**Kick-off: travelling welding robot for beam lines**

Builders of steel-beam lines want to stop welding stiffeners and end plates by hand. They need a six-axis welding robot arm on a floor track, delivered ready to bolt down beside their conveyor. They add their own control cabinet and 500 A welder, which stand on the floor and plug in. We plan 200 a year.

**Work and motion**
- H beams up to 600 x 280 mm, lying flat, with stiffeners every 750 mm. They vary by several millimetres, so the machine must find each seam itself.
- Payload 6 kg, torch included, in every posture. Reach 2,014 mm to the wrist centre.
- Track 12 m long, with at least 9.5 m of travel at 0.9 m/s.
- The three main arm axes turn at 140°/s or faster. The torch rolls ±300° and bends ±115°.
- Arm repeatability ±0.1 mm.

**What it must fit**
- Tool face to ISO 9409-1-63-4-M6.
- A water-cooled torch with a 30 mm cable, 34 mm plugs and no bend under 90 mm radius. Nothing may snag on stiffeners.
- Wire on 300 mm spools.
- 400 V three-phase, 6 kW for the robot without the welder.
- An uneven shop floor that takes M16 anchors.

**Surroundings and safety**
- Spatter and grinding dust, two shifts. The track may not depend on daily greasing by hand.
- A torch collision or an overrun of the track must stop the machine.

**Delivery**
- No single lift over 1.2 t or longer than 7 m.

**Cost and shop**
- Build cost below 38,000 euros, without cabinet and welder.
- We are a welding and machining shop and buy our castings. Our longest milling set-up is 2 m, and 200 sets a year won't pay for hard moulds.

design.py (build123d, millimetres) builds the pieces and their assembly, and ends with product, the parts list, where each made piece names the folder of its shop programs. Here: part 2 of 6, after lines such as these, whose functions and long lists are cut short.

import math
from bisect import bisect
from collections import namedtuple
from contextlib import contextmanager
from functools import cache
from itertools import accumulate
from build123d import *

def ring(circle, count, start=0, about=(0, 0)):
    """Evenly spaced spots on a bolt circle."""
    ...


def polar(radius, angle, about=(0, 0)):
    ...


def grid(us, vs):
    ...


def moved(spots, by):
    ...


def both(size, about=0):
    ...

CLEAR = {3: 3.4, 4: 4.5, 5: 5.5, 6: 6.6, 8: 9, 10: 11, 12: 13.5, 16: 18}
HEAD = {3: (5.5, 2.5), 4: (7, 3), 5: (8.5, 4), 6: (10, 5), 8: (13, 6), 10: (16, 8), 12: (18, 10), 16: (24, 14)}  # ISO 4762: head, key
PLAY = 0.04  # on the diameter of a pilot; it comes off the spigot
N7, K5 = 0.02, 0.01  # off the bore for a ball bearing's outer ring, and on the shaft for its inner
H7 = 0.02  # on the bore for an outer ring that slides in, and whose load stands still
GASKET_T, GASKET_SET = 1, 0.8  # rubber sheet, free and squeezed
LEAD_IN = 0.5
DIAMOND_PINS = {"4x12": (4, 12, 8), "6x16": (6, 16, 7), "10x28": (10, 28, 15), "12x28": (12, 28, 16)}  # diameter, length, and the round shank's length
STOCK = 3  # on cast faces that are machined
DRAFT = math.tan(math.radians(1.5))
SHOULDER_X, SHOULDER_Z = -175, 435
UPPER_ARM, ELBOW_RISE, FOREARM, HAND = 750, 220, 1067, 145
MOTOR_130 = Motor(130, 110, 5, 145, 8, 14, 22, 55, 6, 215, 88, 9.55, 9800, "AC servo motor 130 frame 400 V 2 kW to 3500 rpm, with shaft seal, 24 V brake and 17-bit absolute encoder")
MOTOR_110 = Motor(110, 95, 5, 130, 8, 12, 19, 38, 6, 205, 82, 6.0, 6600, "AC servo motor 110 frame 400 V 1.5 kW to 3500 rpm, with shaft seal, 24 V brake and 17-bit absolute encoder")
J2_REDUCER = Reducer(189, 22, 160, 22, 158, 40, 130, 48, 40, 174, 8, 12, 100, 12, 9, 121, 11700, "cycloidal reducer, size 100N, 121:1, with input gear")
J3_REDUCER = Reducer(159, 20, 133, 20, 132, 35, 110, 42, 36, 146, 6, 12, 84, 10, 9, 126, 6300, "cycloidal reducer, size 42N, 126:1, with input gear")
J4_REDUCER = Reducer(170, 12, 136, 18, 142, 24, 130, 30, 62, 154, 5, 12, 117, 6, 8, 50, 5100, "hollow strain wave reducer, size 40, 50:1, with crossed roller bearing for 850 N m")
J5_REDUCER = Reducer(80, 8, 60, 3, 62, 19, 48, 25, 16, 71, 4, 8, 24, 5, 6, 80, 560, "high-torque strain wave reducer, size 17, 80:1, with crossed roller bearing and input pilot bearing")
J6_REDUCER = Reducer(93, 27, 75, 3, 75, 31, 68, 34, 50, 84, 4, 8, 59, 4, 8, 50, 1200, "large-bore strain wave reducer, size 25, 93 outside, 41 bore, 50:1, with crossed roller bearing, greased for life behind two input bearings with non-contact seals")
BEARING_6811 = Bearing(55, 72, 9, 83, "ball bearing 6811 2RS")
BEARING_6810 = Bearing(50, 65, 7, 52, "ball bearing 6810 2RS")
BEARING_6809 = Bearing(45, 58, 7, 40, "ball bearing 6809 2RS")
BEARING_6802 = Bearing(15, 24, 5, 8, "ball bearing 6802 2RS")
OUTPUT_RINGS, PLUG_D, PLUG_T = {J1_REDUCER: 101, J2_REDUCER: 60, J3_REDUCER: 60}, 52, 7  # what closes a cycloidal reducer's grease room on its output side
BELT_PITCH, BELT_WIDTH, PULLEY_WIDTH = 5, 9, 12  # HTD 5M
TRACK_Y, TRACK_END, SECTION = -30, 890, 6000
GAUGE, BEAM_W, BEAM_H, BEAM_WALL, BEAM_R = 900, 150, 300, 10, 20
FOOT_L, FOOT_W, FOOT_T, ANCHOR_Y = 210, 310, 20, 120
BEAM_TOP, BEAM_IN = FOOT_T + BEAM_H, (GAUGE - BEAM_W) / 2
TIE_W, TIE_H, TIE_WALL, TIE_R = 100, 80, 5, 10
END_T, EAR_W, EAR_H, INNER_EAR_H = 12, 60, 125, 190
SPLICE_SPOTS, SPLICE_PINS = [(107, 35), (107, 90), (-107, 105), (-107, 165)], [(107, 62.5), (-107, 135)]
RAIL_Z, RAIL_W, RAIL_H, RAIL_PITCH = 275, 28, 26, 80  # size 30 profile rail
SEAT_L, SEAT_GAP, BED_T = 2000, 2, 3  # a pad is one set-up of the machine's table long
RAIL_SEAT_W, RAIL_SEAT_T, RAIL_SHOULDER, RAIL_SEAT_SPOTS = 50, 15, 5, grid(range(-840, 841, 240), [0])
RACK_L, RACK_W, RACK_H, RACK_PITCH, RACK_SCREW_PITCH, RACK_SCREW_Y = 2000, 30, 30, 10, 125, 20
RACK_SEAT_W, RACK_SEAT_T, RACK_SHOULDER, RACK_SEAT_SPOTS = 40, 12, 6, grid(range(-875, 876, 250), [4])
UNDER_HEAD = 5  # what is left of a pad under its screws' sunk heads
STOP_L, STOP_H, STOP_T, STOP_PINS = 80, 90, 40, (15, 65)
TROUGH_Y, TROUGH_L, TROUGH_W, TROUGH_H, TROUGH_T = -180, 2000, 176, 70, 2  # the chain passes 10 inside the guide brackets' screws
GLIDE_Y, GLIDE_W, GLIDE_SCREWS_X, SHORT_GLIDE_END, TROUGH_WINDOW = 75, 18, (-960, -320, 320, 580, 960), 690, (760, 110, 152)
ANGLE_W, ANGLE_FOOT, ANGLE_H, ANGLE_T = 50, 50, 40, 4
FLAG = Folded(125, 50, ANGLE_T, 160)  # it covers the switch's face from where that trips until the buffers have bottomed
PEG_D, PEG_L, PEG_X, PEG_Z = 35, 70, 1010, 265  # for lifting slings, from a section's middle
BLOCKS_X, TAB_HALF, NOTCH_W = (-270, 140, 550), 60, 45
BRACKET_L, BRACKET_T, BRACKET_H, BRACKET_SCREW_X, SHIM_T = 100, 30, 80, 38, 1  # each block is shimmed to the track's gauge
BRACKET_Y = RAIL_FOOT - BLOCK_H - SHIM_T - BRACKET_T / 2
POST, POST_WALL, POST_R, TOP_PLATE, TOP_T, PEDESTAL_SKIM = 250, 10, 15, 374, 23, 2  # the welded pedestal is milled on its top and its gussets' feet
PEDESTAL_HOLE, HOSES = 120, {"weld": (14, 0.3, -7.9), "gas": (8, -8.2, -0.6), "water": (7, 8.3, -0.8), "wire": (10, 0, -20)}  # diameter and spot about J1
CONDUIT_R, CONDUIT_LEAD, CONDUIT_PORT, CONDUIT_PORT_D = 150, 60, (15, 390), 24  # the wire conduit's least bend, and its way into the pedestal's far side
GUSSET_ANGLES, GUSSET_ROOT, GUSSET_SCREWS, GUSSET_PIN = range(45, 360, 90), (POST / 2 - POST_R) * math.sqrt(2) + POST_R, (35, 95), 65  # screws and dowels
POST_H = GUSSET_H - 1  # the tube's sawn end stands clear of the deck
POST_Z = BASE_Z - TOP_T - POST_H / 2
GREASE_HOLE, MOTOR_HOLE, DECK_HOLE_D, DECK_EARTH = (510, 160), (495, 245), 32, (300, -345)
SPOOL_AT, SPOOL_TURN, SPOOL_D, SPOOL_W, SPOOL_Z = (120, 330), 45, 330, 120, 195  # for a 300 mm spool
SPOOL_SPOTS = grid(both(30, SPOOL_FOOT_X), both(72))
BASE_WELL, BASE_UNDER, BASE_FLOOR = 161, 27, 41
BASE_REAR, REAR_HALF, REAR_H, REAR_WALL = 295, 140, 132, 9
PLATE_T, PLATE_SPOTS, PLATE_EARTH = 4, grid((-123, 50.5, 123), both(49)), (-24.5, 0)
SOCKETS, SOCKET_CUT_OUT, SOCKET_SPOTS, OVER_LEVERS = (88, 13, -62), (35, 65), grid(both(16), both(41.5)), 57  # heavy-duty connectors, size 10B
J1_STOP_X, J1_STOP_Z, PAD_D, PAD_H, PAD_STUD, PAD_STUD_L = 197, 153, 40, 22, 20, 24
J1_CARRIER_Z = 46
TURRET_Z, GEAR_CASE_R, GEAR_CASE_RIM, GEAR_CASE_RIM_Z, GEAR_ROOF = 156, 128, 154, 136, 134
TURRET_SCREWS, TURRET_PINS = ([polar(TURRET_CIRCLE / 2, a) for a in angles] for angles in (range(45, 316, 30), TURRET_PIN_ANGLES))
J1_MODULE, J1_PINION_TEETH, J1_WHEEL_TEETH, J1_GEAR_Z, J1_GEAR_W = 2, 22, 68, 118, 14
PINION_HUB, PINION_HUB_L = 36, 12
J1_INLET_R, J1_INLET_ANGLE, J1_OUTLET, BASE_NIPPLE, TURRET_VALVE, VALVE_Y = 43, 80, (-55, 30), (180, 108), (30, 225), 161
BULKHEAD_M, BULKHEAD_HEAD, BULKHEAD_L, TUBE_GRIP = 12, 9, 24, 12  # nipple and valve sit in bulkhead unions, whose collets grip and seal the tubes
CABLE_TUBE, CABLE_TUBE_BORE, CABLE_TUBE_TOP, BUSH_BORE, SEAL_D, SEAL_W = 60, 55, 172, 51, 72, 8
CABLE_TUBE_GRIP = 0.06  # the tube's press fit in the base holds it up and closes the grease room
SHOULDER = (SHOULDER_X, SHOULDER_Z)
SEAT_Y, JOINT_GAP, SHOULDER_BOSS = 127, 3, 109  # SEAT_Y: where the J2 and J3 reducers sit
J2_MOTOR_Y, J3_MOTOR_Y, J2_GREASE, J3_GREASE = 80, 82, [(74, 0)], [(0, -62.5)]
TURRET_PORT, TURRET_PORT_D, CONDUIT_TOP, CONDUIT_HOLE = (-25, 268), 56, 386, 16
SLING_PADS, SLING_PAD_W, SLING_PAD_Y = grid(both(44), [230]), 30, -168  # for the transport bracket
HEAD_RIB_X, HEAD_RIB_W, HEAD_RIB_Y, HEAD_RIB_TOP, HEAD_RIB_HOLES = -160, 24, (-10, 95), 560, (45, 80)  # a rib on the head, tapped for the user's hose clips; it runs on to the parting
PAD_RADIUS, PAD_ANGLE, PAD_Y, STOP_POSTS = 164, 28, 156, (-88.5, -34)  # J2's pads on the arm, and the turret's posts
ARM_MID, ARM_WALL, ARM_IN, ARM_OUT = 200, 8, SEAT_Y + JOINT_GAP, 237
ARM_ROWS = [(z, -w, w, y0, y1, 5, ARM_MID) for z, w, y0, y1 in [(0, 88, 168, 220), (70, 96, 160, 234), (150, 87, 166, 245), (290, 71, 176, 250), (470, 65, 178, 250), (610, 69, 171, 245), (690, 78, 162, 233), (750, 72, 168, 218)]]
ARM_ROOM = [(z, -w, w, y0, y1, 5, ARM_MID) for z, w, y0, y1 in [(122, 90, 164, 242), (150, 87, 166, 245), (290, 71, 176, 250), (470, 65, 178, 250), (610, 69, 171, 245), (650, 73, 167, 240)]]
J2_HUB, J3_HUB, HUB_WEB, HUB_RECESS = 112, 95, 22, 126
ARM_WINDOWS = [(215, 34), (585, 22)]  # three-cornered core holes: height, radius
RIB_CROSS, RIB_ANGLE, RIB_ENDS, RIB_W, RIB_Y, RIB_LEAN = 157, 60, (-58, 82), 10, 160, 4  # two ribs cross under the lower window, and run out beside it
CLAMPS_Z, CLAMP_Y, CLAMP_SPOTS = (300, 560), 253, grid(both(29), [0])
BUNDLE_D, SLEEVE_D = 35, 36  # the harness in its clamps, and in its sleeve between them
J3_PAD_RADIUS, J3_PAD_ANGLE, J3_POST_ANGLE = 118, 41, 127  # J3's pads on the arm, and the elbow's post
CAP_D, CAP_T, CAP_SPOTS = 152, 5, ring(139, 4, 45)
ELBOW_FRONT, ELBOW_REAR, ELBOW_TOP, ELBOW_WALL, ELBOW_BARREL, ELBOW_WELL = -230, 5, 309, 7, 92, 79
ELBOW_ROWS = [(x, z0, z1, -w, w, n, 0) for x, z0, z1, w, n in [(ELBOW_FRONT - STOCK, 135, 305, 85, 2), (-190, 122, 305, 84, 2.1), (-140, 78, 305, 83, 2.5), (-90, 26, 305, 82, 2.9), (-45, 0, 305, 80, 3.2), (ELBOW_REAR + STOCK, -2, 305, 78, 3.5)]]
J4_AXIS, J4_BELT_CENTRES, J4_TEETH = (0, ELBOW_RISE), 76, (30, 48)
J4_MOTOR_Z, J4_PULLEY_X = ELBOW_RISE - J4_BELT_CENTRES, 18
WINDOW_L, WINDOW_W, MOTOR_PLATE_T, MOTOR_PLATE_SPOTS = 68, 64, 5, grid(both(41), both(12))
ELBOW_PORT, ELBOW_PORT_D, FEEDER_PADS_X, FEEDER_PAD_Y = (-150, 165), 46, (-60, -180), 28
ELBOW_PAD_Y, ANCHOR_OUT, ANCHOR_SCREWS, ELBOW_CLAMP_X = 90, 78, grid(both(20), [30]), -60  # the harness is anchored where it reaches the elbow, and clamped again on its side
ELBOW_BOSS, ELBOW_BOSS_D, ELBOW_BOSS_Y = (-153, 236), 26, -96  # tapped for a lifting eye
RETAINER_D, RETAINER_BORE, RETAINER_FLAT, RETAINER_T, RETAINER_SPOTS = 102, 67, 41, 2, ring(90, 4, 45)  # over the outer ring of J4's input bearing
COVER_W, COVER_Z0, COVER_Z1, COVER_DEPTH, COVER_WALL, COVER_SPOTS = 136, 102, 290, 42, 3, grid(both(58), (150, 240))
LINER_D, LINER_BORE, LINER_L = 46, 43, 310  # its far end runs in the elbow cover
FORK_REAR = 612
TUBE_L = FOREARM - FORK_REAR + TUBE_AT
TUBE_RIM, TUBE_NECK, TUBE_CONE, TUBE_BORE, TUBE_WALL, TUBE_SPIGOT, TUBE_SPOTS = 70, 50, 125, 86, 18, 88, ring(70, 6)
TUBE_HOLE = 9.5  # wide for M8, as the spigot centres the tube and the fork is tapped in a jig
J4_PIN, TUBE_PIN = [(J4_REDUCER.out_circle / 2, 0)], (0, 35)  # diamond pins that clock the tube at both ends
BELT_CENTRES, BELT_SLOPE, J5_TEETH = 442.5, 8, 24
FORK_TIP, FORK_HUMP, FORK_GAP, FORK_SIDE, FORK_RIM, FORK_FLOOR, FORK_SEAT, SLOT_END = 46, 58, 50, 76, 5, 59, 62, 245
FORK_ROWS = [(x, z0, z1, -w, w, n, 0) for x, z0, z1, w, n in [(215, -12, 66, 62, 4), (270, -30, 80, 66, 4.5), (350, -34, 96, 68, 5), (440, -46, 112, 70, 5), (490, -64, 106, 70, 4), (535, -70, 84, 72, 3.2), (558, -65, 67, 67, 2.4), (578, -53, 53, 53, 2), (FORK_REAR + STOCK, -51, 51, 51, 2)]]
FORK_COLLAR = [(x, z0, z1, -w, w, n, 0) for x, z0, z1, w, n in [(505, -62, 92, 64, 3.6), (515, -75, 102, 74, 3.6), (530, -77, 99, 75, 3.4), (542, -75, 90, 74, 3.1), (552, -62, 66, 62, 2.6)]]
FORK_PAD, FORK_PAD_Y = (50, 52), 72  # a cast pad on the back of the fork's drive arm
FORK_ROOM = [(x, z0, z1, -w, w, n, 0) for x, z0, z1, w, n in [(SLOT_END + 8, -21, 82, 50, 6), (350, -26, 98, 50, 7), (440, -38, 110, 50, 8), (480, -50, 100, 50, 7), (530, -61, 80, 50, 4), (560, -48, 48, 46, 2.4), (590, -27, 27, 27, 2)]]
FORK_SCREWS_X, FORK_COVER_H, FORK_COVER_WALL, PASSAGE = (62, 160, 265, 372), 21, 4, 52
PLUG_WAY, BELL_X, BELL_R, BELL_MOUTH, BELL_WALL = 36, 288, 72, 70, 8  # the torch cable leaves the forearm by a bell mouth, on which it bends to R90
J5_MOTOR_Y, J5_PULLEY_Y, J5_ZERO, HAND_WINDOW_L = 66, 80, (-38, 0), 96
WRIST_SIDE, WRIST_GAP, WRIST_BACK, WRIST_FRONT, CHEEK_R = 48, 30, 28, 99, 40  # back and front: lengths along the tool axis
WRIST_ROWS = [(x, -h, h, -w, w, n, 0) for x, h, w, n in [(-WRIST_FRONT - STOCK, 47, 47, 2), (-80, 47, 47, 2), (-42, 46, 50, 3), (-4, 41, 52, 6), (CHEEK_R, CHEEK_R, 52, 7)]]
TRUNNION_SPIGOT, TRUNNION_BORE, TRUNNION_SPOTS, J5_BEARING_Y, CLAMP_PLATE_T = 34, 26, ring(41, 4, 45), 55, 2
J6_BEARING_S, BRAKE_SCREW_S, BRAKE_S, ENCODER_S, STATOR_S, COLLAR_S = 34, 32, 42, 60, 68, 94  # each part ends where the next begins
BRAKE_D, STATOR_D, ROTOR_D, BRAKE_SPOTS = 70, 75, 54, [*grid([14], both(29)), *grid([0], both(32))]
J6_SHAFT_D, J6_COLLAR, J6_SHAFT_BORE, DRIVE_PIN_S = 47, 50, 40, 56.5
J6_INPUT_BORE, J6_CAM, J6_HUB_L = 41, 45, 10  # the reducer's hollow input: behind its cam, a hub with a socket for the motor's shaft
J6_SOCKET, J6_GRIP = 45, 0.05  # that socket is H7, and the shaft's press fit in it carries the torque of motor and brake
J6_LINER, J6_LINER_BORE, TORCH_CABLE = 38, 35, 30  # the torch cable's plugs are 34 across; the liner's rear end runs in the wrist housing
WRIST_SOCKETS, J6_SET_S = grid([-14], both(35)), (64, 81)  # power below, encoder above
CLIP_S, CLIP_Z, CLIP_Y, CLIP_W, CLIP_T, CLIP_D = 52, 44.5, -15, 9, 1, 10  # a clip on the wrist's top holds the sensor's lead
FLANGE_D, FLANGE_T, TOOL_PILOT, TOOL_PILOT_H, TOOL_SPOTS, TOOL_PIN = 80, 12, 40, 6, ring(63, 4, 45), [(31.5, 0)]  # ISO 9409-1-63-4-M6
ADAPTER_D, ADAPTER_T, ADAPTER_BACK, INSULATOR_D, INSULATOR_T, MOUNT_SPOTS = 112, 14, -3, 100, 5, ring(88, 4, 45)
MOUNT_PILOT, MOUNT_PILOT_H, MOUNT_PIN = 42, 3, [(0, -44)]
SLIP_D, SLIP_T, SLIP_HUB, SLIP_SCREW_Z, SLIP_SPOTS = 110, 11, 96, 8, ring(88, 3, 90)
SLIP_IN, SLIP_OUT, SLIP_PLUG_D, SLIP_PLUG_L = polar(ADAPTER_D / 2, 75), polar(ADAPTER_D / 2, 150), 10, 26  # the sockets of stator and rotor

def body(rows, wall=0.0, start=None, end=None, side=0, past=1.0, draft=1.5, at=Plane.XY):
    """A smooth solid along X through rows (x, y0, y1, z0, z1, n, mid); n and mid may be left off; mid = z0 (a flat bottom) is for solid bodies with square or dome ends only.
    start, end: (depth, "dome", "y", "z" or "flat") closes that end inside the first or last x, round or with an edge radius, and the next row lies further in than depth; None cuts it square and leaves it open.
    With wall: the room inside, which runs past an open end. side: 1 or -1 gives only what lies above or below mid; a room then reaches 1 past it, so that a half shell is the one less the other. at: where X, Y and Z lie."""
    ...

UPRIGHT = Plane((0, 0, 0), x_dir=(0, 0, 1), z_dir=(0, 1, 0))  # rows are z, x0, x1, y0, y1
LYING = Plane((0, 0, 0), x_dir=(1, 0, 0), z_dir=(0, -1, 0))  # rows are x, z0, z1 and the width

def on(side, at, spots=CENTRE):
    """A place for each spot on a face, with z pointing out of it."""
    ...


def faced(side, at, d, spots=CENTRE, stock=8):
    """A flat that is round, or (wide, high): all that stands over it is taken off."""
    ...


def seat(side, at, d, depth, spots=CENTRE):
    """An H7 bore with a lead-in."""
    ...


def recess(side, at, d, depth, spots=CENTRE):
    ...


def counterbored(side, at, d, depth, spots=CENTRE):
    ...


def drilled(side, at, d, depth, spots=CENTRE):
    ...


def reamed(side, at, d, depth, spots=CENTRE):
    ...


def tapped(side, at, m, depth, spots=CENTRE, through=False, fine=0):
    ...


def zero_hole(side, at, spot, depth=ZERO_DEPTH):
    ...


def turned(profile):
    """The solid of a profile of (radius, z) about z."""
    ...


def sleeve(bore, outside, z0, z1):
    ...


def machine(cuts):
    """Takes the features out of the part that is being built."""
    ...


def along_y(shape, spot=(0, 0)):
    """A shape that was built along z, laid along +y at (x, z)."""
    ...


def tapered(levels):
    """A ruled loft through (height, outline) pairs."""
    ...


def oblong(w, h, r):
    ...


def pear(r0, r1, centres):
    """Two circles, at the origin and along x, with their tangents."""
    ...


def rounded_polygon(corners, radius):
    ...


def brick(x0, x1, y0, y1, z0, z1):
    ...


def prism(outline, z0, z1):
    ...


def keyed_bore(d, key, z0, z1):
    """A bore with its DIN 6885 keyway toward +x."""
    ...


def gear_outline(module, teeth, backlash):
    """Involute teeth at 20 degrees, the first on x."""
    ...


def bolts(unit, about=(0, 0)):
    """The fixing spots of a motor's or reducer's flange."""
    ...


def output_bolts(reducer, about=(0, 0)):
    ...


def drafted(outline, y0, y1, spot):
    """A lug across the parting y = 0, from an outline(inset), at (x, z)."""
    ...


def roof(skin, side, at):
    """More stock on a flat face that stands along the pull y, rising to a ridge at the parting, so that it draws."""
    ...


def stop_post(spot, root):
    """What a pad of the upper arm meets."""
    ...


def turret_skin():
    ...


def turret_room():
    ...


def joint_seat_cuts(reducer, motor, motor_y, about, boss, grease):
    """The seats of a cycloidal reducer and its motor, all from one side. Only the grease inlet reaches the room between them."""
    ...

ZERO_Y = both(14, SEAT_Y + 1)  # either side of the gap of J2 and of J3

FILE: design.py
TURRET_CUTS = [
    faced("-Z", TURRET_Z, 356), tapped("-Z", TURRET_Z, 10, 17, TURRET_SCREWS), reamed("-Z", TURRET_Z, 10, 16, TURRET_PINS),
    *joint_seat_cuts(J2_REDUCER, MOTOR_130, J2_MOTOR_Y, SHOULDER, SHOULDER_BOSS, J2_GREASE),
    faced("+Y", VALVE_Y, 28, [TURRET_VALVE]), tapped("+Y", VALVE_Y, BULKHEAD_M, 22, [TURRET_VALVE], through=True, fine=1), drilled("+Z", CONDUIT_TOP, CONDUIT_HOLE, 42, [HOSES["wire"][1:]]),
    tapped("+Z", HEAD_RIB_TOP, 6, 12, grid([HEAD_RIB_X], HEAD_RIB_HOLES)),
    tapped("-Y", SLING_PAD_Y, 10, 10, SLING_PADS), zero_hole("-Y", -173, (0, 169)), zero_hole("-X", SHOULDER_X - SHOULDER_BOSS - 1, (ZERO_Y[0], SHOULDER_Z))]


def make_turret():
    with BuildPart() as turret:
        add(turret_skin())
        add(turret_room(), mode=Mode.SUBTRACT)
        machine(TURRET_CUTS)
    return turret.part


HUBS = [((0, 0), J2_HUB, J2_REDUCER), ((0, UPPER_ARM), J3_HUB, J3_REDUCER)]
PAD_SPOTS = [polar(PAD_RADIUS, angle) for angle in both(PAD_ANGLE, 90)] + [polar(J3_PAD_RADIUS, angle, (0, UPPER_ARM)) for angle in both(J3_PAD_ANGLE, -90)]
CLAMP_SCREWS = [(x, z) for z in CLAMPS_Z for x, _ in CLAMP_SPOTS]


def pad_boss(spot):
    return along_y(turned([(0, PAD_Y - STOCK), (PAD_D / 2, PAD_Y - STOCK), (PAD_D / 2 + 1.5, ARM_MID), (19, ARM_MID + 12), (6, ARM_MID + 24), (0, ARM_MID + 24)]), spot)


def arm_rib(angle):
    length = RIB_ENDS[1] - RIB_ENDS[0]
    rib = Pos(sum(RIB_ENDS) / 2, 0) * tapered([(0, oblong(length, RIB_W, 4)), (14, oblong(length + 6, RIB_W + 5, 6))])
    return along_y(Pos(0, 0, RIB_Y) * Rot(-RIB_LEAN, 0, 0) * Rot(0, 0, -angle) * rib, (0, RIB_CROSS))


@cache
def upper_arm_skin():
    inner, outer = ARM_IN - STOCK, ARM_OUT + STOCK
    with BuildPart() as skin:
        add(body(ARM_ROWS, at=UPRIGHT))
        for spot, r, _ in HUBS:
            with BuildPart(mode=Mode.PRIVATE) as hub:
                add(turned([(0, inner), (r - 2, inner), (r, ARM_MID), (r - 0.6, ARM_MID + 22), (CAP_D / 2 + 4, outer), (0, outer)]))
                fillet(hub.edges().filter_by(GeomType.CIRCLE).group_by(Axis.Z)[-2], 16)
            add(along_y(hub.part, spot))
        add([pad_boss(spot) for spot in PAD_SPOTS])
        add([arm_rib(angle) for angle in (RIB_ANGLE, 180 - RIB_ANGLE)])
        add([along_y(tapered([(ARM_MID + 20, oblong(86, 30, 12)), (CLAMP_Y + STOCK, oblong(80, 24, 9))]), (0, z)) for z in CLAMPS_Z])
    return skin.part


def arm_window(radius):
    return rounded_polygon(ring(2 * radius + 12, 3, 90), 7)


@cache
def upper_arm_room():
    with BuildPart() as room:
        add(body(ARM_ROOM, ARM_WALL, past=0, at=UPRIGHT))
        add([along_y(sleeve(0, 34, 150, 240), spot) for spot in PAD_SPOTS], mode=Mode.SUBTRACT)
        add([along_y(prism(arm_window(r), 160, ARM_MID), (0, z)) for z, r in ARM_WINDOWS])
    return room.part


def hub_room(spot, hub, reducer):
    """The cored hollow of a hub."""
    face, rim, nose, back = SEAT_Y + reducer.out_h, reducer.flange_d / 2, reducer.nose / 2, HUB_RECESS / 2 - STOCK
    heads = SEAT_Y + reducer.flange_t + reducer.bolt - 1
    return along_y(turned([(0, 120), (rim, 120), (rim, heads), (nose, heads), (nose, face - 4 - STOCK), (24, face - 4 - STOCK), (24, face + HUB_WEB + STOCK), (hub - 20, face + HUB_WEB + STOCK), (hub - 12, face + HUB_WEB + 10), (hub - 12, 212), (hub - 20, 220), (back, 220), (back, 246), (0, 246)]), spot)


def hub_cuts(spot, hub, reducer):
    face, heads = SEAT_Y + reducer.out_h, SEAT_Y + reducer.flange_t + reducer.bolt + 2
    return [faced("-Y", ARM_IN, 2 * hub + 4, [spot]), recess("-Y", ARM_IN, reducer.flange_d + 6, heads - ARM_IN, [spot]), recess("-Y", heads, reducer.nose + 6, face - 4 - heads, [spot]),
            seat("-Y", face - 4, reducer.out_d, 4, [spot]), drilled("-Y", face, CLEAR[reducer.out_bolt], HUB_WEB + 4, output_bolts(reducer, spot)),
            faced("+Y", ARM_OUT, CAP_D + 18, [spot], 10), seat("+Y", ARM_OUT, HUB_RECESS, ARM_OUT - face - HUB_WEB, [spot]), seat("+Y", face + HUB_WEB, PLUG_D, PLUG_T, [spot]),
            tapped("+Y", ARM_OUT, 4, 10, moved(CAP_SPOTS, spot))]


ARM_DRAINS = [drilled("+Y", CLAMP_Y, CLEAR[6], 22, [(x, z - 7) for z, _ in ARM_WINDOWS for x in both(9)])]
UPPER_ARM_CUTS = [*hub_cuts(*HUBS[0]), *hub_cuts(*HUBS[1]), faced("-Y", PAD_Y, PAD_D + 4, PAD_SPOTS, 30), tapped("-Y", PAD_Y, PAD_STUD, PAD_STUD_L + 4, PAD_SPOTS),
                  zero_hole("-X", 1 - J2_HUB, (ZERO_Y[1], 0)), zero_hole("+X", J3_HUB - 1, (ZERO_Y[1], UPPER_ARM)),
                  faced("+Y", CLAMP_Y, (92, 36), [(0, z) for z in CLAMPS_Z]), tapped("+Y", CLAMP_Y, 6, 13, CLAMP_SCREWS, through=True)]


def make_upper_arm():
    with BuildPart() as arm:
        add(upper_arm_skin())
        add([upper_arm_room(), *(hub_room(*hub) for hub in HUBS)], mode=Mode.SUBTRACT)
        machine(ARM_DRAINS + UPPER_ARM_CUTS)
    return arm.part


ANCHOR_AT, ELBOW_CLAMP_AT = (ELBOW_PORT[0], ELBOW_PORT[1] + BUNDLE_D / 2), (ELBOW_CLAMP_X, ELBOW_PORT[1])
HARNESS_PADS = [((ANCHOR_AT[0], ANCHOR_AT[1] + ANCHOR_SCREWS[0][1]), 62, 24), (ELBOW_CLAMP_AT, 24, 78)]  # middle, length and height
HARNESS_PAD_SPOTS = moved(ANCHOR_SCREWS, ANCHOR_AT) + moved([(v, u) for u, v in CLAMP_SPOTS], ELBOW_CLAMP_AT)


@cache
def elbow_skin():
    r = ELBOW_BARREL
    with BuildPart() as skin:
        add(body(ELBOW_ROWS, at=LYING))
        add(roof(skin.part, "+X", ELBOW_REAR + STOCK))
        add(along_y(turned([(0, -26), (r - 5, -26), (r + 1, -19), (r + 2, 0), (r - 1.5, SEAT_Y + STOCK), (0, SEAT_Y + STOCK)])))
        add([drafted(lambda inset: oblong(30 - 2 * inset, 32 - 2 * inset, 4), -42, 42, (x, ELBOW_TOP + STOCK - 15)) for x in FEEDER_PADS_X])
        add(stop_post(polar(J3_PAD_RADIUS, J3_POST_ANGLE), 50))
        add(along_y(Rot(0, 0, -J3_POST_ANGLE) * Pos(J3_PAD_RADIUS - 20, 0) * tapered([(50, oblong(36, 20, 4)), (SEAT_Y - 7, oblong(36, 16, 4))])))  # a web ties it to the barrel
        add([along_y(tapered([(70, oblong(w + 3, h + 3, 9)), (ELBOW_PAD_Y + STOCK, oblong(w, h, 8))]), spot) for spot, w, h in HARNESS_PADS])
        add(along_y(turned([(0, ELBOW_BOSS_Y), (ELBOW_BOSS_D / 2, ELBOW_BOSS_Y), (ELBOW_BOSS_D / 2 + 3, -70), (0, -70)]), ELBOW_BOSS))
    return skin.part


@cache
def elbow_room():
    with BuildPart() as room:
        add(body(ELBOW_ROWS, ELBOW_WALL, at=LYING))
        add(brick(ELBOW_FRONT + 22, ELBOW_REAR - 12, -100, 100, 20, 320), mode=Mode.INTERSECT)
        add(along_y(turned([(0, -95), (ELBOW_WELL, -95), (ELBOW_WELL, J3_MOTOR_Y - STOCK), (44, J3_MOTOR_Y - STOCK), (44, SEAT_Y - 20), (63, SEAT_Y - 20), (63, 136), (0, 136)])))
        add(on("+X", 0, [J4_AXIS])[0] * sleeve(0, J4_REDUCER.pilot - 2 * STOCK, ELBOW_FRONT - 10, ELBOW_FRONT + 30))
        add(on("+X", 0, [J4_AXIS])[0] * sleeve(0, BEARING_6811.bore + 5, -20, 15))
        add(on("+X", 0, [(0, J4_MOTOR_Z)])[0] * prism(oblong(WINDOW_W, WINDOW_L, 8), -20, 15))
        add(along_y(sleeve(0, ELBOW_PORT_D, 40, 92), ELBOW_PORT))
    return room.part


FEEDER_PAD_SPOTS = grid(FEEDER_PADS_X, both(FEEDER_PAD_Y))
J4_PLATE_SCREWS = [(y, J4_MOTOR_Z + z) for y, z in MOTOR_PLATE_SPOTS]
ELBOW_CUTS = [
    *joint_seat_cuts(J3_REDUCER, MOTOR_110, J3_MOTOR_Y, (0, 0), ELBOW_BARREL, J3_GREASE),
    faced("-X", ELBOW_FRONT, 180, [J4_AXIS]), seat("-X", ELBOW_FRONT, J4_REDUCER.pilot, 30, [J4_AXIS]), tapped("-X", ELBOW_FRONT, 5, 15, bolts(J4_REDUCER, J4_AXIS)),
    faced("+X", ELBOW_REAR, (176, 216), [(0, 206)]), seat("+X", ELBOW_REAR, BEARING_6811.outside - N7, BEARING_6811.width, [J4_AXIS]), recess("+X", ELBOW_REAR - BEARING_6811.width, BEARING_6811.outside - 6, 4, [J4_AXIS]),
    zero_hole("+X", ELBOW_BARREL, (ZERO_Y[0], 0)), zero_hole("-Y", -86, (ELBOW_FRONT + 10, ELBOW_RISE)), tapped("-Y", ELBOW_BOSS_Y, 8, 13, [ELBOW_BOSS]),
    tapped("+X", ELBOW_REAR, 5, 12, J4_PLATE_SCREWS, through=True), tapped("+X", ELBOW_REAR, 4, 12, COVER_SPOTS + moved(RETAINER_SPOTS, J4_AXIS), through=True),
    *(faced("+Y", ELBOW_PAD_Y, (w + 8, h + 8), [spot]) for spot, w, h in HARNESS_PADS), tapped("+Y", ELBOW_PAD_Y, 6, 18, HARNESS_PAD_SPOTS, through=True),
    faced("+Z", ELBOW_TOP, (40, 96), [(x, 0) for x in FEEDER_PADS_X]), tapped("+Z", ELBOW_TOP, 8, 18, FEEDER_PAD_SPOTS, through=True)]


def make_elbow():
    with BuildPart() as elbow:
        add(elbow_skin())
        add(elbow_room(), mode=Mode.SUBTRACT)
        machine(ELBOW_CUTS)
    return elbow.part


def fork_outline(inset=0):
    return pear(FORK_TIP - inset, FORK_HUMP - inset, BELT_CENTRES)


def on_belt(spots):
    """Spots along and across the J5 belt, as (x, z) of the forearm."""
    return [polar(v, BELT_SLOPE + 90, polar(u, BELT_SLOPE)) for u, v in spots]

def fork_side(way, y=0):
    """A place on one fork arm: x along the belt, z outward."""
    return Rot(0, -BELT_SLOPE, 0) * on("+Y" if way > 0 else "-Y", way * y)[0]


FORK_SCREWS = [(x, way * (FORK_TIP + (FORK_HUMP - FORK_TIP) * x / BELT_CENTRES - 7)) for x in FORK_SCREWS_X for way in (1, -1)]
J5_MOTOR = on_belt([(BELT_CENTRES, 0)])[0]
J5_PLATE_SCREWS = on_belt([(BELT_CENTRES + u, v) for u, v in MOTOR_PLATE_SPOTS])


def fork_pocket(inset=0):
    """The belt's room inside the rim, round the cover screws' bosses."""
    with BuildSketch() as pocket:
        add(fork_outline(FORK_RIM + inset))
        with Locations(FORK_SCREWS):
            Circle(6 + inset, mode=Mode.SUBTRACT)
    return pocket.sketch


def bell(wall=0):
    """The bell mouth's bore along x, or with a wall round it."""
    centre, radius, rim = (BELL_X, PLUG_WAY / 2 + BELL_R), BELL_R - wall, BELL_MOUTH / 2 + wall
    flare, front, back = math.degrees(math.acos((centre[1] - rim) / radius)), SLOT_END - 25, BELL_X + 2 * BELL_WALL - wall
    with BuildPart() as mouth_piece:
        with BuildSketch() as profile:
            with BuildLine():
                curve = CenterArc(centre, radius, 270, -flare)
                Polyline(curve @ 1, (front, rim), (front, 0), (back, 0), (back, PLUG_WAY / 2 + wall), curve @ 0)
            make_face()
        revolve(profile.sketch, Axis.X)
    return Rot(90, 0, 0) * mouth_piece.part


@cache
def forearm_skin():
    side = FORK_SIDE + STOCK
    with BuildPart() as skin:
        add(fork_side(1) * tapered([(-side, fork_outline()), (0, fork_outline(-DRAFT * side)), (side, fork_outline())]))
        add(body(FORK_ROWS, at=LYING))
        add(body(FORK_COLLAR, at=LYING))
        add(along_y(tapered([(40, oblong(27, 23, 6)), (FORK_PAD_Y, oblong(24, 20, 5))]), FORK_PAD))
        add(bell(BELL_WALL))
    return skin.part


def fork_slot():
    return Pos(SLOT_END / 2 - 60, 0) * prism(oblong(SLOT_END + 120, 2 * FORK_GAP, 42), -60, 100)


@cache
def forearm_room():
    with BuildPart() as room:
        add(body(FORK_ROOM, draft=0, at=LYING))
        add(bell(BELL_WALL), mode=Mode.SUBTRACT)
        add(fork_slot())
        add(bell())
        add(on("+X", 0)[0] * sleeve(0, PASSAGE, FORK_REAR - 30, FORK_REAR + 10))
        for way in (1, -1):
            add(fork_side(way) * prism(fork_pocket(), FORK_FLOOR, FORK_SIDE + 8))
        add([fork_side(way) * sleeve(0, 2 * FORK_TIP - 6, FORK_FLOOR - 1, FORK_SEAT + 2) for way in (1, -1)], mode=Mode.SUBTRACT)
        add(fork_side(1) * Pos(BELT_CENTRES, 0) * sleeve(0, 2 * FORK_HUMP - 6, FORK_FLOOR - 1, J5_MOTOR_Y + 2), mode=Mode.SUBTRACT)
        add(along_y(sleeve(0, 54, -70, 70)))
        add(fork_side(1) * Pos(BELT_CENTRES, 0) * prism(oblong(WINDOW_L, WINDOW_W, 8), 40, 70))
        add(fork_side(-1) * Pos(BELT_CENTRES - 10, 0) * prism(oblong(HAND_WINDOW_L, WINDOW_W - 8, 20), 40, 70))  # over the motor's plugs
    return room.part


J5_SEAT = seat("+Y", FORK_SEAT, J5_REDUCER.nose, 13)
FORK_CLAMPS = on_belt(grid((310, 360), both(20)))  # these holes under the covers hold the casting on the table
FOREARM_HOLES = [drilled(side, way * FORK_FLOOR, CLEAR[6], 14, FORK_CLAMPS) for side, way in (("+Y", 1), ("-Y", -1))]
FOREARM_CUTS = [
    faced("+Y", FORK_SIDE, (580, 200), [(228, 36)]), faced("+Y", FORK_SEAT, 83, stock=14), J5_SEAT,
    faced("+Y", J5_MOTOR_Y, 107, [J5_MOTOR], 10), tapped("+Y", FORK_SEAT, 4, 12, bolts(J5_REDUCER), through=True),
    tapped("+Y", J5_MOTOR_Y, 5, 17, J5_PLATE_SCREWS, through=True), tapped("+Y", FORK_SIDE, 4, 12, on_belt(FORK_SCREWS)),
    faced("-Y", -FORK_SIDE, (580, 200), [(228, 36)]), faced("-Y", -FORK_SEAT, 83, stock=14), seat("-Y", -FORK_SEAT, BEARING_6810.outside + H7, BEARING_6810.width),
    recess("-Y", -J5_BEARING_Y, J5_REDUCER.nose + 1, 6), zero_hole("-Y", -FORK_SEAT, J5_ZERO, 13), tapped("-Y", -FORK_SIDE, 4, 12, on_belt(FORK_SCREWS)),
    faced("+X", FORK_REAR, 110), seat("+X", FORK_REAR, TUBE_SPIGOT, 4), tapped("+X", FORK_REAR - 4, 8, 16, TUBE_SPOTS), reamed("+X", FORK_REAR - 4, 6, 9, [(TUBE_PIN[0], -TUBE_PIN[1])])]


def make_forearm():
    with BuildPart() as forearm:
        add(forearm_skin())
        add(forearm_room(), mode=Mode.SUBTRACT)
        machine(FOREARM_HOLES + FOREARM_CUTS)
    return forearm.part


@cache
def fork_cover_skin():
    return tapered([(z, fork_outline(inset)) for z, inset in [(-2, 0), (FORK_COVER_H - 7, 0.4), (FORK_COVER_H - 3.5, 1.6), (FORK_COVER_H - 1, 4.5), (FORK_COVER_H, 9)]])


@cache
def fork_cover_room():
    return prism(fork_pocket(0.5), -6, FORK_COVER_H - FORK_COVER_WALL)


FORK_COVER_CUTS = [faced("-Z", 0, (570, 130), [(227, 0)]), counterbored("+Z", FORK_COVER_H, 8, FORK_COVER_H - 9, FORK_SCREWS), drilled("+Z", 9, CLEAR[4], 10, FORK_SCREWS)]


def make_fork_cover():
    with BuildPart() as cover:
        add(fork_cover_skin())
        add(fork_cover_room(), mode=Mode.SUBTRACT)
        machine(FORK_COVER_CUTS)
    return cover.part


@cache
def wrist_skin():
    return body(WRIST_ROWS, end=(CHEEK_R, "z"), at=LYING)


@cache
def wrist_room():
    with BuildPart() as room:
        add(brick(-WRIST_BACK, 60, *both(WRIST_GAP), -60, 60))
        fillet(room.edges().filter_by(Axis.Z).group_by(Axis.X)[0], 5)
        add(on("-X", 0)[0] * turned([(0, 20), (16, 20), (16, J6_BEARING_S + 2), (24, J6_BEARING_S + 2), (24, BRAKE_S + STOCK), (32, BRAKE_S + STOCK), (32, ENCODER_S + STOCK), (34, ENCODER_S + STOCK), (34, 120), (0, 120)]))
    return room.part


J5_FACE_Y, J5_SCREW_Y = FORK_SEAT + J5_REDUCER.flange_t - J5_REDUCER.out_h, WRIST_GAP + STOCK
WRIST_CUTS = [
    faced("-X", -WRIST_FRONT, 102), seat("-X", -WRIST_FRONT, STATOR_D, WRIST_FRONT - ENCODER_S), recess("-X", -ENCODER_S, BRAKE_D + 0.4, ENCODER_S - BRAKE_S),
    seat("-X", -BRAKE_S, BEARING_6809.outside - N7, BRAKE_S - J6_BEARING_S), recess("-X", -J6_BEARING_S, BEARING_6809.outside - 4, 1), recess("-X", 1 - J6_BEARING_S, J6_LINER + 0.4, 6),
    tapped("+Y", WRIST_SIDE, 4, WRIST_SIDE - STATOR_D / 2, [(-s, 0) for s in J6_SET_S], through=True), zero_hole("+Y", WRIST_SIDE, (8 - WRIST_FRONT, 0)), zero_hole("-Y", -WRIST_SIDE, J5_ZERO),
    tapped("-X", -WRIST_FRONT, 4, 12, bolts(J6_REDUCER)),
    faced("+Y", WRIST_SIDE, (150, 100), [(-30, 0)]), seat("+Y", WRIST_SIDE, J5_REDUCER.out_d, WRIST_SIDE - J5_FACE_Y), drilled("+Y", J5_FACE_Y, CLEAR[J5_REDUCER.out_bolt], 16, output_bolts(J5_REDUCER)),
    faced("-Y", -WRIST_SIDE, (150, 100), [(-30, 0)]), seat("-Y", -WRIST_SIDE, TRUNNION_SPIGOT, WRIST_SIDE - WRIST_GAP + 1), recess("-Y", J5_SCREW_Y - 4, TRUNNION_SPIGOT - 0.5, 4), tapped("-Y", -WRIST_SIDE, 4, 10, TRUNNION_SPOTS),
    counterbored("+X", -WRIST_BACK + 1, 6.5, BRAKE_SCREW_S - WRIST_BACK + 1, BRAKE_SPOTS), drilled("+X", -BRAKE_SCREW_S, CLEAR[3], BRAKE_S - BRAKE_SCREW_S + 1, BRAKE_SPOTS),
    counterbored("+X", -WRIST_BACK + 1, 15, 2, WRIST_SOCKETS), drilled("+X", -WRIST_BACK - 1, 6, STATOR_S + 3 - WRIST_BACK, WRIST_SOCKETS), tapped("+X", -WRIST_BACK - 1, 12, 7, WRIST_SOCKETS, fine=1),
    faced("+Z", CLIP_Z, 28, [(-CLIP_S, CLIP_Y / 2)]), tapped("+Z", CLIP_Z, 3, 6, [(-CLIP_S, 0)])]


def make_wrist():
    with BuildPart() as wrist:
        add(wrist_skin())
        add(wrist_room(), mode=Mode.SUBTRACT)
        machine(WRIST_CUTS)
    return wrist.part


# ================================================================ turned pieces
Turned = namedtuple("Turned", "outside inside")


def steps(z, diameters, way=1, edge=LEAD_IN):
    """A profile from z through (diameter, up to z) steps, with a lead-in on each outer corner and a ramp at each small step; way is -1 for a bore."""
    points, radii = [], [d / 2 for d, _ in diameters]
    for k, (r, (_, end)) in enumerate(zip(radii, diameters)):
        before, after = (way * (r - radii[j]) if 0 <= j < len(radii) else math.inf for j in (k - 1, k + 1))
        points += [(r - way * edge, z), (r, z + edge)] if before > edge else [(r, z + (before > 0))]
        points += [(r, end - edge), (r - way * edge, end)] if after > edge else [(r, end - (after > 0))]
        z = end
    return points


def bores(z, diameters):
    return steps(z, diameters, -1)


def section_of(piece):
    """A turned piece's half section, in the XZ plane."""
    inside = piece.inside or [(0, piece.outside[0][1]), (0, piece.outside[-1][1])]
    return Face(Wire.make_polygon([(r, 0, z) for r, z in piece.outside + inside[::-1]]))


J1_TUBE = Turned(steps(BASE_UNDER - 4, [(CABLE_TUBE + 5, BASE_UNDER), (CABLE_TUBE + CABLE_TUBE_GRIP, J1_CARRIER_Z), (CABLE_TUBE - 0.1, CABLE_TUBE_TOP)]), bores(BASE_UNDER - 4, [(CABLE_TUBE_BORE, CABLE_TUBE_TOP)]))


def make_j1_cable_tube():
    with BuildPart() as tube:
        revolve(section_of(J1_TUBE), Axis.Z)
    return tube.part


PINION_Z = (TURRET_Z - J1_GEAR_Z - J1_GEAR_W - PINION_HUB_L, TURRET_Z - J1_GEAR_Z - J1_GEAR_W, MOTOR_110.shaft_l)  # along the motor's shaft
PINION_CUTS = [tapped("-X", -PINION_HUB / 2, 5, 11, [(0, PINION_Z[0] + PINION_HUB_L / 2)])]
J1_BACKLASH = 0.12


def make_j1_pinion():
    with BuildPart() as pinion:
        revolve(section_of(Turned(steps(PINION_Z[0], [(PINION_HUB, PINION_Z[1] + 1)]), [])), Axis.Z)
        extrude(Pos(0, 0, PINION_Z[1]) * gear_outline(J1_MODULE, J1_PINION_TEETH, J1_BACKLASH), PINION_Z[2] - PINION_Z[1], dir=(0, 0, 1))
        add(keyed_bore(MOTOR_110.shaft, MOTOR_110.key, 0, PINION_Z[2]), mode=Mode.SUBTRACT)
        machine(PINION_CUTS)
    return pinion.part


HUB_CAP = Turned([*steps(-3, [(HUB_RECESS - 0.2, 0), (CAP_D, CAP_T)])[:-2], (CAP_D / 2, CAP_T - 1.5), (CAP_D / 2 - 1.5, CAP_T)], [])
HUB_CAP_CUTS = [drilled("+Z", CAP_T, CLEAR[4], CAP_T + 1, CAP_SPOTS)]


def make_hub_cap():
    with BuildPart() as cap:
        revolve(section_of(HUB_CAP), Axis.Z)
        machine(HUB_CAP_CUTS)
    return cap.part


PLUG_GRIP = 0.08  # the steel plug stays tight in the aluminium hub when the reducer is warm
HUB_PLUG = Turned(steps(-PLUG_T, [(PLUG_D + PLUG_GRIP, 0)]), [])
HUB_PLUG_CUTS = [tapped("+Z", 0, 6, PLUG_T, through=True)]  # for the grease valve, and for a puller


def make_hub_plug():
    with BuildPart() as plug:
        revolve(section_of(HUB_PLUG), Axis.Z)
        machine(HUB_PLUG_CUTS)
    return plug.part


J5_BEARING_Z, J5_CAP_T = J5_REDUCER.back + 0.5, 6
J5_CAP_TOP = J5_BEARING_Z + BEARING_6802.width + 1
J5_CAP = Turned(steps(0, [(J5_REDUCER.flange_d, J5_CAP_T), (BEARING_6802.outside + 10, J5_CAP_TOP)]),
                steps(0, [(J5_REDUCER.pilot, J5_BEARING_Z), (BEARING_6802.outside - N7 / 2, J5_CAP_TOP - 1), (BEARING_6802.outside - 2, J5_CAP_TOP)], -1, 0.3))
J5_CAP_CUTS = [drilled("+Z", J5_CAP_T, CLEAR[4], J5_CAP_T + 1, bolts(J5_REDUCER))]


def make_j5_bearing_cap():  # its bearing takes the belt's pull
    with BuildPart() as cap:
        revolve(section_of(J5_CAP), Axis.Z)
        machine(J5_CAP_CUTS)
    return cap.part


DOG_D, DOG_L, DOG_SIDES, PULLEY_DOG_Z = 3.5, 2.5, ("+X", "-X"), -6  # two dog-point screws key each end of J4's input tube
J4_SOCKET, J4_HUB_Z, INPUT_BORE = 18, -38, 50  # the reducer's input hub
INPUT_START, INPUT_END = ELBOW_FRONT - J4_HUB_Z - J4_SOCKET, J4_PULLEY_X + PULLEY_WIDTH + 1
INPUT_TUBE = Turned(steps(INPUT_START, [(BEARING_6811.bore - 0.02, INPUT_START + J4_SOCKET + 2), (BEARING_6811.bore + 3, ELBOW_REAR - BEARING_6811.width), (BEARING_6811.bore + K5, INPUT_END)]), bores(INPUT_START, [(INPUT_BORE, INPUT_END)]))
INPUT_TUBE_CUTS = [drilled(side, int(side[0] + "1") * (BEARING_6811.bore / 2 + 0.1), DOG_D, 3.5, [(0, INPUT_START + J4_SOCKET / 2), (0, J4_PULLEY_X + PULLEY_DOG_Z)]) for side in DOG_SIDES]


def make_j4_input_tube():
    with BuildPart() as tube:
        revolve(section_of(INPUT_TUBE), Axis.Z)
        machine(INPUT_TUBE_CUTS)
    return tube.part


TUBE_END, TUBE_SEAT = TUBE_L + 4, 20
FOREARM_TUBE = Turned([(TUBE_RIM - 1, -3), (TUBE_RIM, -2), (TUBE_RIM, TUBE_SEAT), (TUBE_RIM - 2, 40), (TUBE_RIM - 3, 41), (TUBE_RIM - 10, 41), (TUBE_NECK, TUBE_CONE), *steps(0, [(2 * TUBE_NECK, TUBE_L - 0.3), (TUBE_SPIGOT - PLAY, TUBE_END)])[2:]],
                      bores(-3, [(J4_REDUCER.out_d, 0), (TUBE_BORE, TUBE_END - TUBE_WALL), (PASSAGE, TUBE_END)]))
FOREARM_TUBE_CUTS = [counterbored("+Z", TUBE_CONE, 15, TUBE_CONE - TUBE_SEAT, output_bolts(J4_REDUCER)),
                     drilled("-Z", 0, CLEAR[6], TUBE_SEAT + 1, output_bolts(J4_REDUCER)), drilled("+Z", TUBE_END, TUBE_HOLE, TUBE_WALL + 1, TUBE_SPOTS),
                     reamed("-Z", 0, 6, 9, J4_PIN), reamed("+Z", TUBE_END, 6, 8, [TUBE_PIN]), zero_hole("-X", -TUBE_RIM, (0, TUBE_SEAT / 2))]


def make_forearm_tube():
    with BuildPart() as tube:
        revolve(section_of(FOREARM_TUBE), Axis.Z)
        machine(FOREARM_TUBE_CUTS)
    return tube.part


TRUNNION_L = FORK_SEAT - WRIST_SIDE + 4
TRUNNION = Turned(steps(-4, [(TRUNNION_SPIGOT - PLAY, 0), (BEARING_6810.bore + K5, TRUNNION_L - 4), (BEARING_6810.bore + 5, TRUNNION_L)]), bores(-4, [(TRUNNION_BORE, TRUNNION_L)]))
TRUNNION_CUTS = [drilled("+Z", TRUNNION_L, CLEAR[4], TRUNNION_L + 1, TRUNNION_SPOTS)]


def make_trunnion():
    with BuildPart() as trunnion:
        revolve(section_of(TRUNNION), Axis.Z)
        machine(TRUNNION_CUTS)
    return trunnion.part


J6_HUB_S = WRIST_FRONT - J6_REDUCER.back
J6_SHAFT = Turned(steps(J6_BEARING_S, [(BEARING_6809.bore - 0.02, J6_BEARING_S + BEARING_6809.width), (J6_SHAFT_D, COLLAR_S), (J6_COLLAR, J6_HUB_S), (J6_SOCKET + J6_GRIP, J6_HUB_S + J6_HUB_L)], edge=0.4),
                  bores(J6_BEARING_S, [(J6_SHAFT_BORE, J6_HUB_S + J6_HUB_L)]))  # the reducer's input bearings locate it, and its rear end floats in the 6809
J6_SHAFT_CUTS = [reamed(side, int(side[0] + "1") * J6_SHAFT_D / 2, 3, 4.5, [(0, DRIVE_PIN_S)]) for side in DOG_SIDES]


def make_j6_shaft():
    with BuildPart() as shaft:
        revolve(section_of(J6_SHAFT), Axis.Z)
        machine(J6_SHAFT_CUTS)
    return shaft.part


TOOL_FLANGE = Turned(steps(-2, [(FLANGE_D - PLAY, FLANGE_T)]), bores(-2, [(J6_REDUCER.out_d, 0), (J6_LINER + 0.1, FLANGE_T - TOOL_PILOT_H), (TOOL_PILOT, FLANGE_T)]))
TOOL_FLANGE_CUTS = [counterbored("+Z", FLANGE_T, 7.5, 5, output_bolts(J6_REDUCER)), drilled("+Z", FLANGE_T - 5, CLEAR[4], 8, output_bolts(J6_REDUCER)),
                    tapped("+Z", FLANGE_T, 6, FLANGE_T, TOOL_SPOTS, through=True), reamed("+Z", FLANGE_T, 6, 7, TOOL_PIN), zero_hole("-X", -FLANGE_D / 2, (0, FLANGE_T / 2))]


def make_tool_flange():  # ISO 9409-1-63-4-M6: its rim is the 80 h8 spigot, and the 40 H7 recess is free
    with BuildPart() as flange:
        revolve(section_of(TOOL_FLANGE), Axis.Z)
        machine(TOOL_FLANGE_CUTS)
    return flange.part


TOOL_ADAPTER = Turned(steps(ADAPTER_BACK, [(ADAPTER_D, ADAPTER_T)]), bores(ADAPTER_BACK, [(FLANGE_D, 0), (J6_LINER_BORE, ADAPTER_T - MOUNT_PILOT_H), (MOUNT_PILOT, ADAPTER_T)]))
TOOL_ADAPTER_CUTS = [counterbored("+Z", ADAPTER_T, 11, 7, TOOL_SPOTS), drilled("+Z", ADAPTER_T - 7, CLEAR[6], 8, TOOL_SPOTS),
                     tapped("+Z", ADAPTER_T, 5, ADAPTER_T, MOUNT_SPOTS, through=True), reamed("+Z", ADAPTER_T, 6, ADAPTER_T + 1, TOOL_PIN), reamed("+Z", ADAPTER_T, 4, 7, MOUNT_PIN),
                     counterbored("+Z", ADAPTER_T, 6.5, ADAPTER_T - SLIP_SCREW_Z, SLIP_SPOTS), drilled("+Z", SLIP_SCREW_Z, CLEAR[3], SLIP_SCREW_Z - ADAPTER_BACK + 1, SLIP_SPOTS),
                     zero_hole("-X", -ADAPTER_D / 2, (0, ADAPTER_T / 2))]  # it stands in for the flange's, which the slip ring covers
ADAPTER_FLUTE = [counterbored("+Z", ADAPTER_T, SLIP_PLUG_D + 1, ADAPTER_T - ADAPTER_BACK + 0.5, [SLIP_OUT])]  # for the slip ring's socket


def make_tool_adapter():
    with BuildPart() as adapter:
        revolve(section_of(TOOL_ADAPTER), Axis.Z)
        machine(TOOL_ADAPTER_CUTS + ADAPTER_FLUTE)
    return adapter.part


INSULATOR = Turned(steps(0.5 - MOUNT_PILOT_H, [(MOUNT_PILOT - PLAY, 0), (INSULATOR_D, INSULATOR_T), (MOUNT_PILOT - PLAY, INSULATOR_T + MOUNT_PILOT_H - 0.5)]), bores(0.5 - MOUNT_PILOT_H, [(J6_LINER_BORE, INSULATOR_T + MOUNT_PILOT_H - 0.5)]))
INSULATOR_CUTS = [drilled("+Z", INSULATOR_T, CLEAR[5], INSULATOR_T + 1, MOUNT_SPOTS), drilled("+Z", INSULATOR_T, 4.2, INSULATOR_T + 1, MOUNT_PIN)]


def make_insulator():
    """Its two spigots centre the torch mount on the adapter."""
    with BuildPart() as insulator:
        revolve(section_of(INSULATOR), Axis.Z)
        machine(INSULATOR_CUTS)
    return insulator.part


def make_j4_liner():
    with BuildPart() as liner:
        add(sleeve(LINER_BORE, LINER_D, 0, LINER_L))
    return liner.part


J6_LINER_S = (WRIST_BACK - 1, HAND - TOOL_PILOT_H)


def make_j6_liner():
    with BuildPart() as liner:
        add(sleeve(J6_LINER_BORE, J6_LINER, *J6_LINER_S))
    return liner.part


# ================================================================ sawn, cut and bent pieces
def flat(outline, *holes):
    """An outline less its holes, each (diameter or outline, spots)."""
    with BuildSketch() as sketch:
        add(outline)
        for hole, spots in holes:
            with Locations(spots):
                Circle(hole / 2, mode=Mode.SUBTRACT) if isinstance(hole, (int, float)) else add(hole, mode=Mode.SUBTRACT)
    return sketch.sketch


def plate(outline, thickness, cuts=()):
    with BuildPart() as piece:
        extrude(outline, thickness, dir=(0, 0, 1))
        machine(cuts)
    return piece.part


def box_tube(w, h, wall, r, length, plane):
    with BuildPart() as tube:
        with BuildSketch(plane):
            RectangleRounded(w, h, r)
            RectangleRounded(w - 2 * wall, h - 2 * wall, r - wall, mode=Mode.SUBTRACT)
        extrude(amount=length / 2, both=True)
    return tube.part


def along(length, pitch):
    """Spots at an even pitch, half a pitch from each end."""
    return [(pitch * (k + 0.5) - length / 2, 0) for k in range(round(length / pitch))]


PADS_X = [x for x, _ in along(SECTION, SEAT_L)]
BEAM_CUTS = [tapped("-Y", -BEAM_W / 2, 8, BEAM_WALL, [(x + u, RAIL_Z - FOOT_T - BEAM_H / 2) for x in PADS_X for u, _ in RAIL_SEAT_SPOTS], through=True),
             tapped("+Z", BEAM_H / 2, 6, BEAM_WALL, [(x + u, RACK_SCREW_Y - BEAM_W / 2 + v) for x in PADS_X for u, v in RACK_SEAT_SPOTS], through=True)]  # either beam can take the rack


def make_beam():
    with BuildPart() as beam:
        add(box_tube(BEAM_W, BEAM_H, BEAM_WALL, BEAM_R, SECTION - 2 * END_T, Plane.YZ))
        machine(BEAM_CUTS)
    return beam.part


def make_tie():
    return box_tube(TIE_W, TIE_H, TIE_WALL, TIE_R, 2 * BEAM_IN, Plane.XZ)


PEDESTAL_CUTS = [drilled("+Y", POST / 2, CONDUIT_PORT_D, POST_WALL + 1, [(CONDUIT_PORT[0], CONDUIT_PORT[1] - POST_Z)])]


def make_pedestal_tube():
    with BuildPart() as tube:
        add(box_tube(POST, POST, POST_WALL, POST_R, POST_H, Plane.XY))
        machine(PEDESTAL_CUTS)
    return tube.part


def make_lifting_peg():
    with BuildPart() as peg:
        Cylinder(PEG_D / 2, PEG_L, align=(Align.CENTER, Align.CENTER, Align.MIN))
    return peg.part


FOOT_CUTS = [tapped("+Z", FOOT_T, 16, FOOT_T, [(0, ANCHOR_Y)], through=True)]  # for a levelling screw


def foot_flat():
    return flat(oblong(FOOT_L, FOOT_W, 10), (20, grid(both(76), both(ANCHOR_Y))))  # M16 floor anchors


def make_foot():
    return plate(foot_flat(), FOOT_T, FOOT_CUTS)


END_PLATE_CUTS = [reamed("+Z", END_T, 12, END_T + 1, SPLICE_PINS)]  # through both plates, with the sections bolted up and aligned


def end_plate_flat():
    half, reach = BEAM_W / 2, BEAM_W / 2 + EAR_W
    corners = [(-reach, 0), (reach, 0), (reach, EAR_H), (half, EAR_H), (half, BEAM_H), (-half, BEAM_H), (-half, INNER_EAR_H), (-reach, INNER_EAR_H)]
    return flat(rounded_polygon(corners, 6), (CLEAR[16], SPLICE_SPOTS), (14, [(0, 30)]))


def make_end_plate():
    return plate(end_plate_flat(), END_T, END_PLATE_CUTS)


def sunk_screws(m, top, spots):
    """Their heads lie under the rail or the rack."""
    return [recess("+Z", top, HEAD[m][0] + 1, top - UNDER_HEAD, spots), drilled("+Z", UNDER_HEAD, CLEAR[m], UNDER_HEAD + 1, spots)]


RAIL_SEAT_CUTS = [*sunk_screws(8, RAIL_SEAT_T, RAIL_SEAT_SPOTS), tapped("+Z", RAIL_SEAT_T, 8, RAIL_SEAT_T, along(SEAT_L, RAIL_PITCH), through=True),
                  reamed("+Z", RAIL_SEAT_T, 10, RAIL_SEAT_T + 1, [(way * (SEAT_L / 2 - x), 0) for x in STOP_PINS for way in (1, -1)])]  # any pad can take a stop block
RACK_SEAT_CUTS = [*sunk_screws(6, RACK_SEAT_T, RACK_SEAT_SPOTS), tapped("+Z", RACK_SEAT_T, 8, RACK_SEAT_T, along(SEAT_L, RACK_SCREW_PITCH), through=True)]

RAIL_BED, RACK_BED = (-RAIL_W / 2, RAIL_SEAT_W / 2), (-RACK_SEAT_W / 2, RACK_W - RACK_SCREW_Y)  # from where to where across a pad it is milled


def shouldered(width, thickness, shoulder, bed, cuts):
    """A flat bar that is milled down to its bed."""
    with BuildPart() as pad:
        Box(SEAT_L - SEAT_GAP, width, thickness + shoulder, align=(Align.CENTER, Align.CENTER, Align.MIN))
        add(brick(*both(SEAT_L / 2), *bed, thickness, thickness + shoulder), mode=Mode.SUBTRACT)
        machine(cuts)
    return pad.part


def make_rail_seat():
    return shouldered(RAIL_SEAT_W, RAIL_SEAT_T, RAIL_SHOULDER, RAIL_BED, RAIL_SEAT_CUTS)


def make_rack_seat():
    return shouldered(RACK_SEAT_W, RACK_SEAT_T, RACK_SHOULDER, RACK_BED, RACK_SEAT_CUTS)


def make_rail_bed():
    return plate(flat(Face.make_rect(SEAT_L - 2 * END_T - SEAT_GAP, RAIL_SEAT_W), (CLEAR[8], RAIL_SEAT_SPOTS)), BED_T)


def make_rack_bed():  # it runs down over the beam's round corner
    with BuildPart() as bed:
        with BuildSketch(Plane.YZ):
            Rectangle(RACK_SEAT_W, 2 * BED_T)
            with Locations((BEAM_W / 2 - RACK_SCREW_Y, -BEAM_H / 2)):
                RectangleRounded(BEAM_W, BEAM_H, BEAM_R, mode=Mode.SUBTRACT)
        extrude(amount=(SEAT_L - SEAT_GAP) / 2 - END_T, both=True)
        machine([counterbored("+Z", BED_T, CLEAR[6], 2 * BED_T, RACK_SEAT_SPOTS)])
    return bed.part


def bent(corners, thickness, width):
    """Sheet along a line of (y, z) corners on its outside, bent to an inner radius of one thickness."""
    with BuildPart() as piece:
        with BuildSketch(Plane.YZ):
            with BuildLine():
                FilletPolyline(*corners, radius=2 * thickness)
                offset(amount=thickness, side=Side.LEFT, kind=Kind.ARC)
            make_face()
        extrude(amount=width / 2, both=True)
    return piece.part


def folded(strip, cuts=()):
    """Its foot lies on z = 0 toward -y, and its leg stands behind y = 0."""
    with BuildPart() as piece:
        add(bent([(-strip.foot, 0), (0, 0), (0, strip.leg)], strip.t, strip.width))
        machine([counterbored("+Z", strip.t, d, strip.t, on_foot(spots)) for d, spots in strip.foot_holes])
        machine([counterbored("+Y", 0, d, strip.t, spots) for d, spots in strip.leg_holes])
        machine(cuts)
    return piece.part


def on_foot(spots):
    return [(x, -y) for x, y in spots]


TROUGH_EARTH = (GLIDE_SCREWS_X[-1], 0)
TROUGH_HOLES = [*grid(GLIDE_SCREWS_X, both(GLIDE_Y)), TROUGH_EARTH]


def trough_window(more=0):
    """It drains the trough; behind the chain's fixed end the leads drop through it, side by side."""
    x, length, width = TROUGH_WINDOW
    return Pos(x, 0) * oblong(length + 2 * more, width + 2 * more, 12 + more)


def make_chain_trough():
    half = TROUGH_W / 2
    with BuildPart() as trough:
        add(bent([(-half, TROUGH_H), (-half, 0), (half, 0), (half, TROUGH_H)], TROUGH_T, TROUGH_L - 2))
        with Locations(TROUGH_HOLES):
            Cylinder(CLEAR[6] / 2, 4 * TROUGH_T, mode=Mode.SUBTRACT)
        extrude(trough_window(), TROUGH_T, mode=Mode.SUBTRACT)
    return trough.part


ANGLE_HOLE, ANGLE_SPOT = 9, [(0, 16 - ANGLE_FOOT)]


def make_angle():
    with BuildPart() as angle:
        add(bent([(-ANGLE_FOOT, 0), (0, 0), (0, ANGLE_H)], ANGLE_T, ANGLE_W))
        with Locations(ANGLE_SPOT):
            Cylinder(ANGLE_HOLE / 2, 4 * ANGLE_T, mode=Mode.SUBTRACT)  # for a plug weld, or a screw
    return angle.part


def make_switch_flag():
    return folded(FLAG)


BRACKET_SCREWS = [(x + dx, y) for x in BLOCKS_X for y in both(BRACKET_Y) for dx in both(BRACKET_SCREW_X)]
COUNTERSINK = {CLEAR[10]: 22.6}
DECK_CLAMPS = [(-170, -60), (-170, 120), (450, -100), (450, 160)]  # these holes hold the deck on the table
PEDESTAL_SCREWS = [polar(GUSSET_ROOT + u, angle, (0, -TRACK_Y)) for angle in GUSSET_ANGLES for u in GUSSET_SCREWS]
PEDESTAL_PINS = [polar(GUSSET_ROOT + GUSSET_PIN, angle, (0, -TRACK_Y)) for angle in GUSSET_ANGLES[::2]]  # a round pin and a diamond pin
PEDESTAL_PIN_DEPTH = DIAMOND_PINS["10x28"][-1]
SPOOL_SCREWS = [polar(v, SPOOL_TURN + 90, polar(u, SPOOL_TURN, SPOOL_AT)) for u, v in SPOOL_SPOTS]
HOOD_ENTRY = (-52, 55)  # the gland under each connector's hood
RISER_HOLES = [(BASE_REAR + GASKET_SET + PLATE_T + HOOD_ENTRY[1], y - TRACK_Y) for y in SOCKETS]  # the leads rise plumb into the hoods
DECK_HOLES = [GREASE_HOLE, MOTOR_HOLE, *RISER_HOLES]
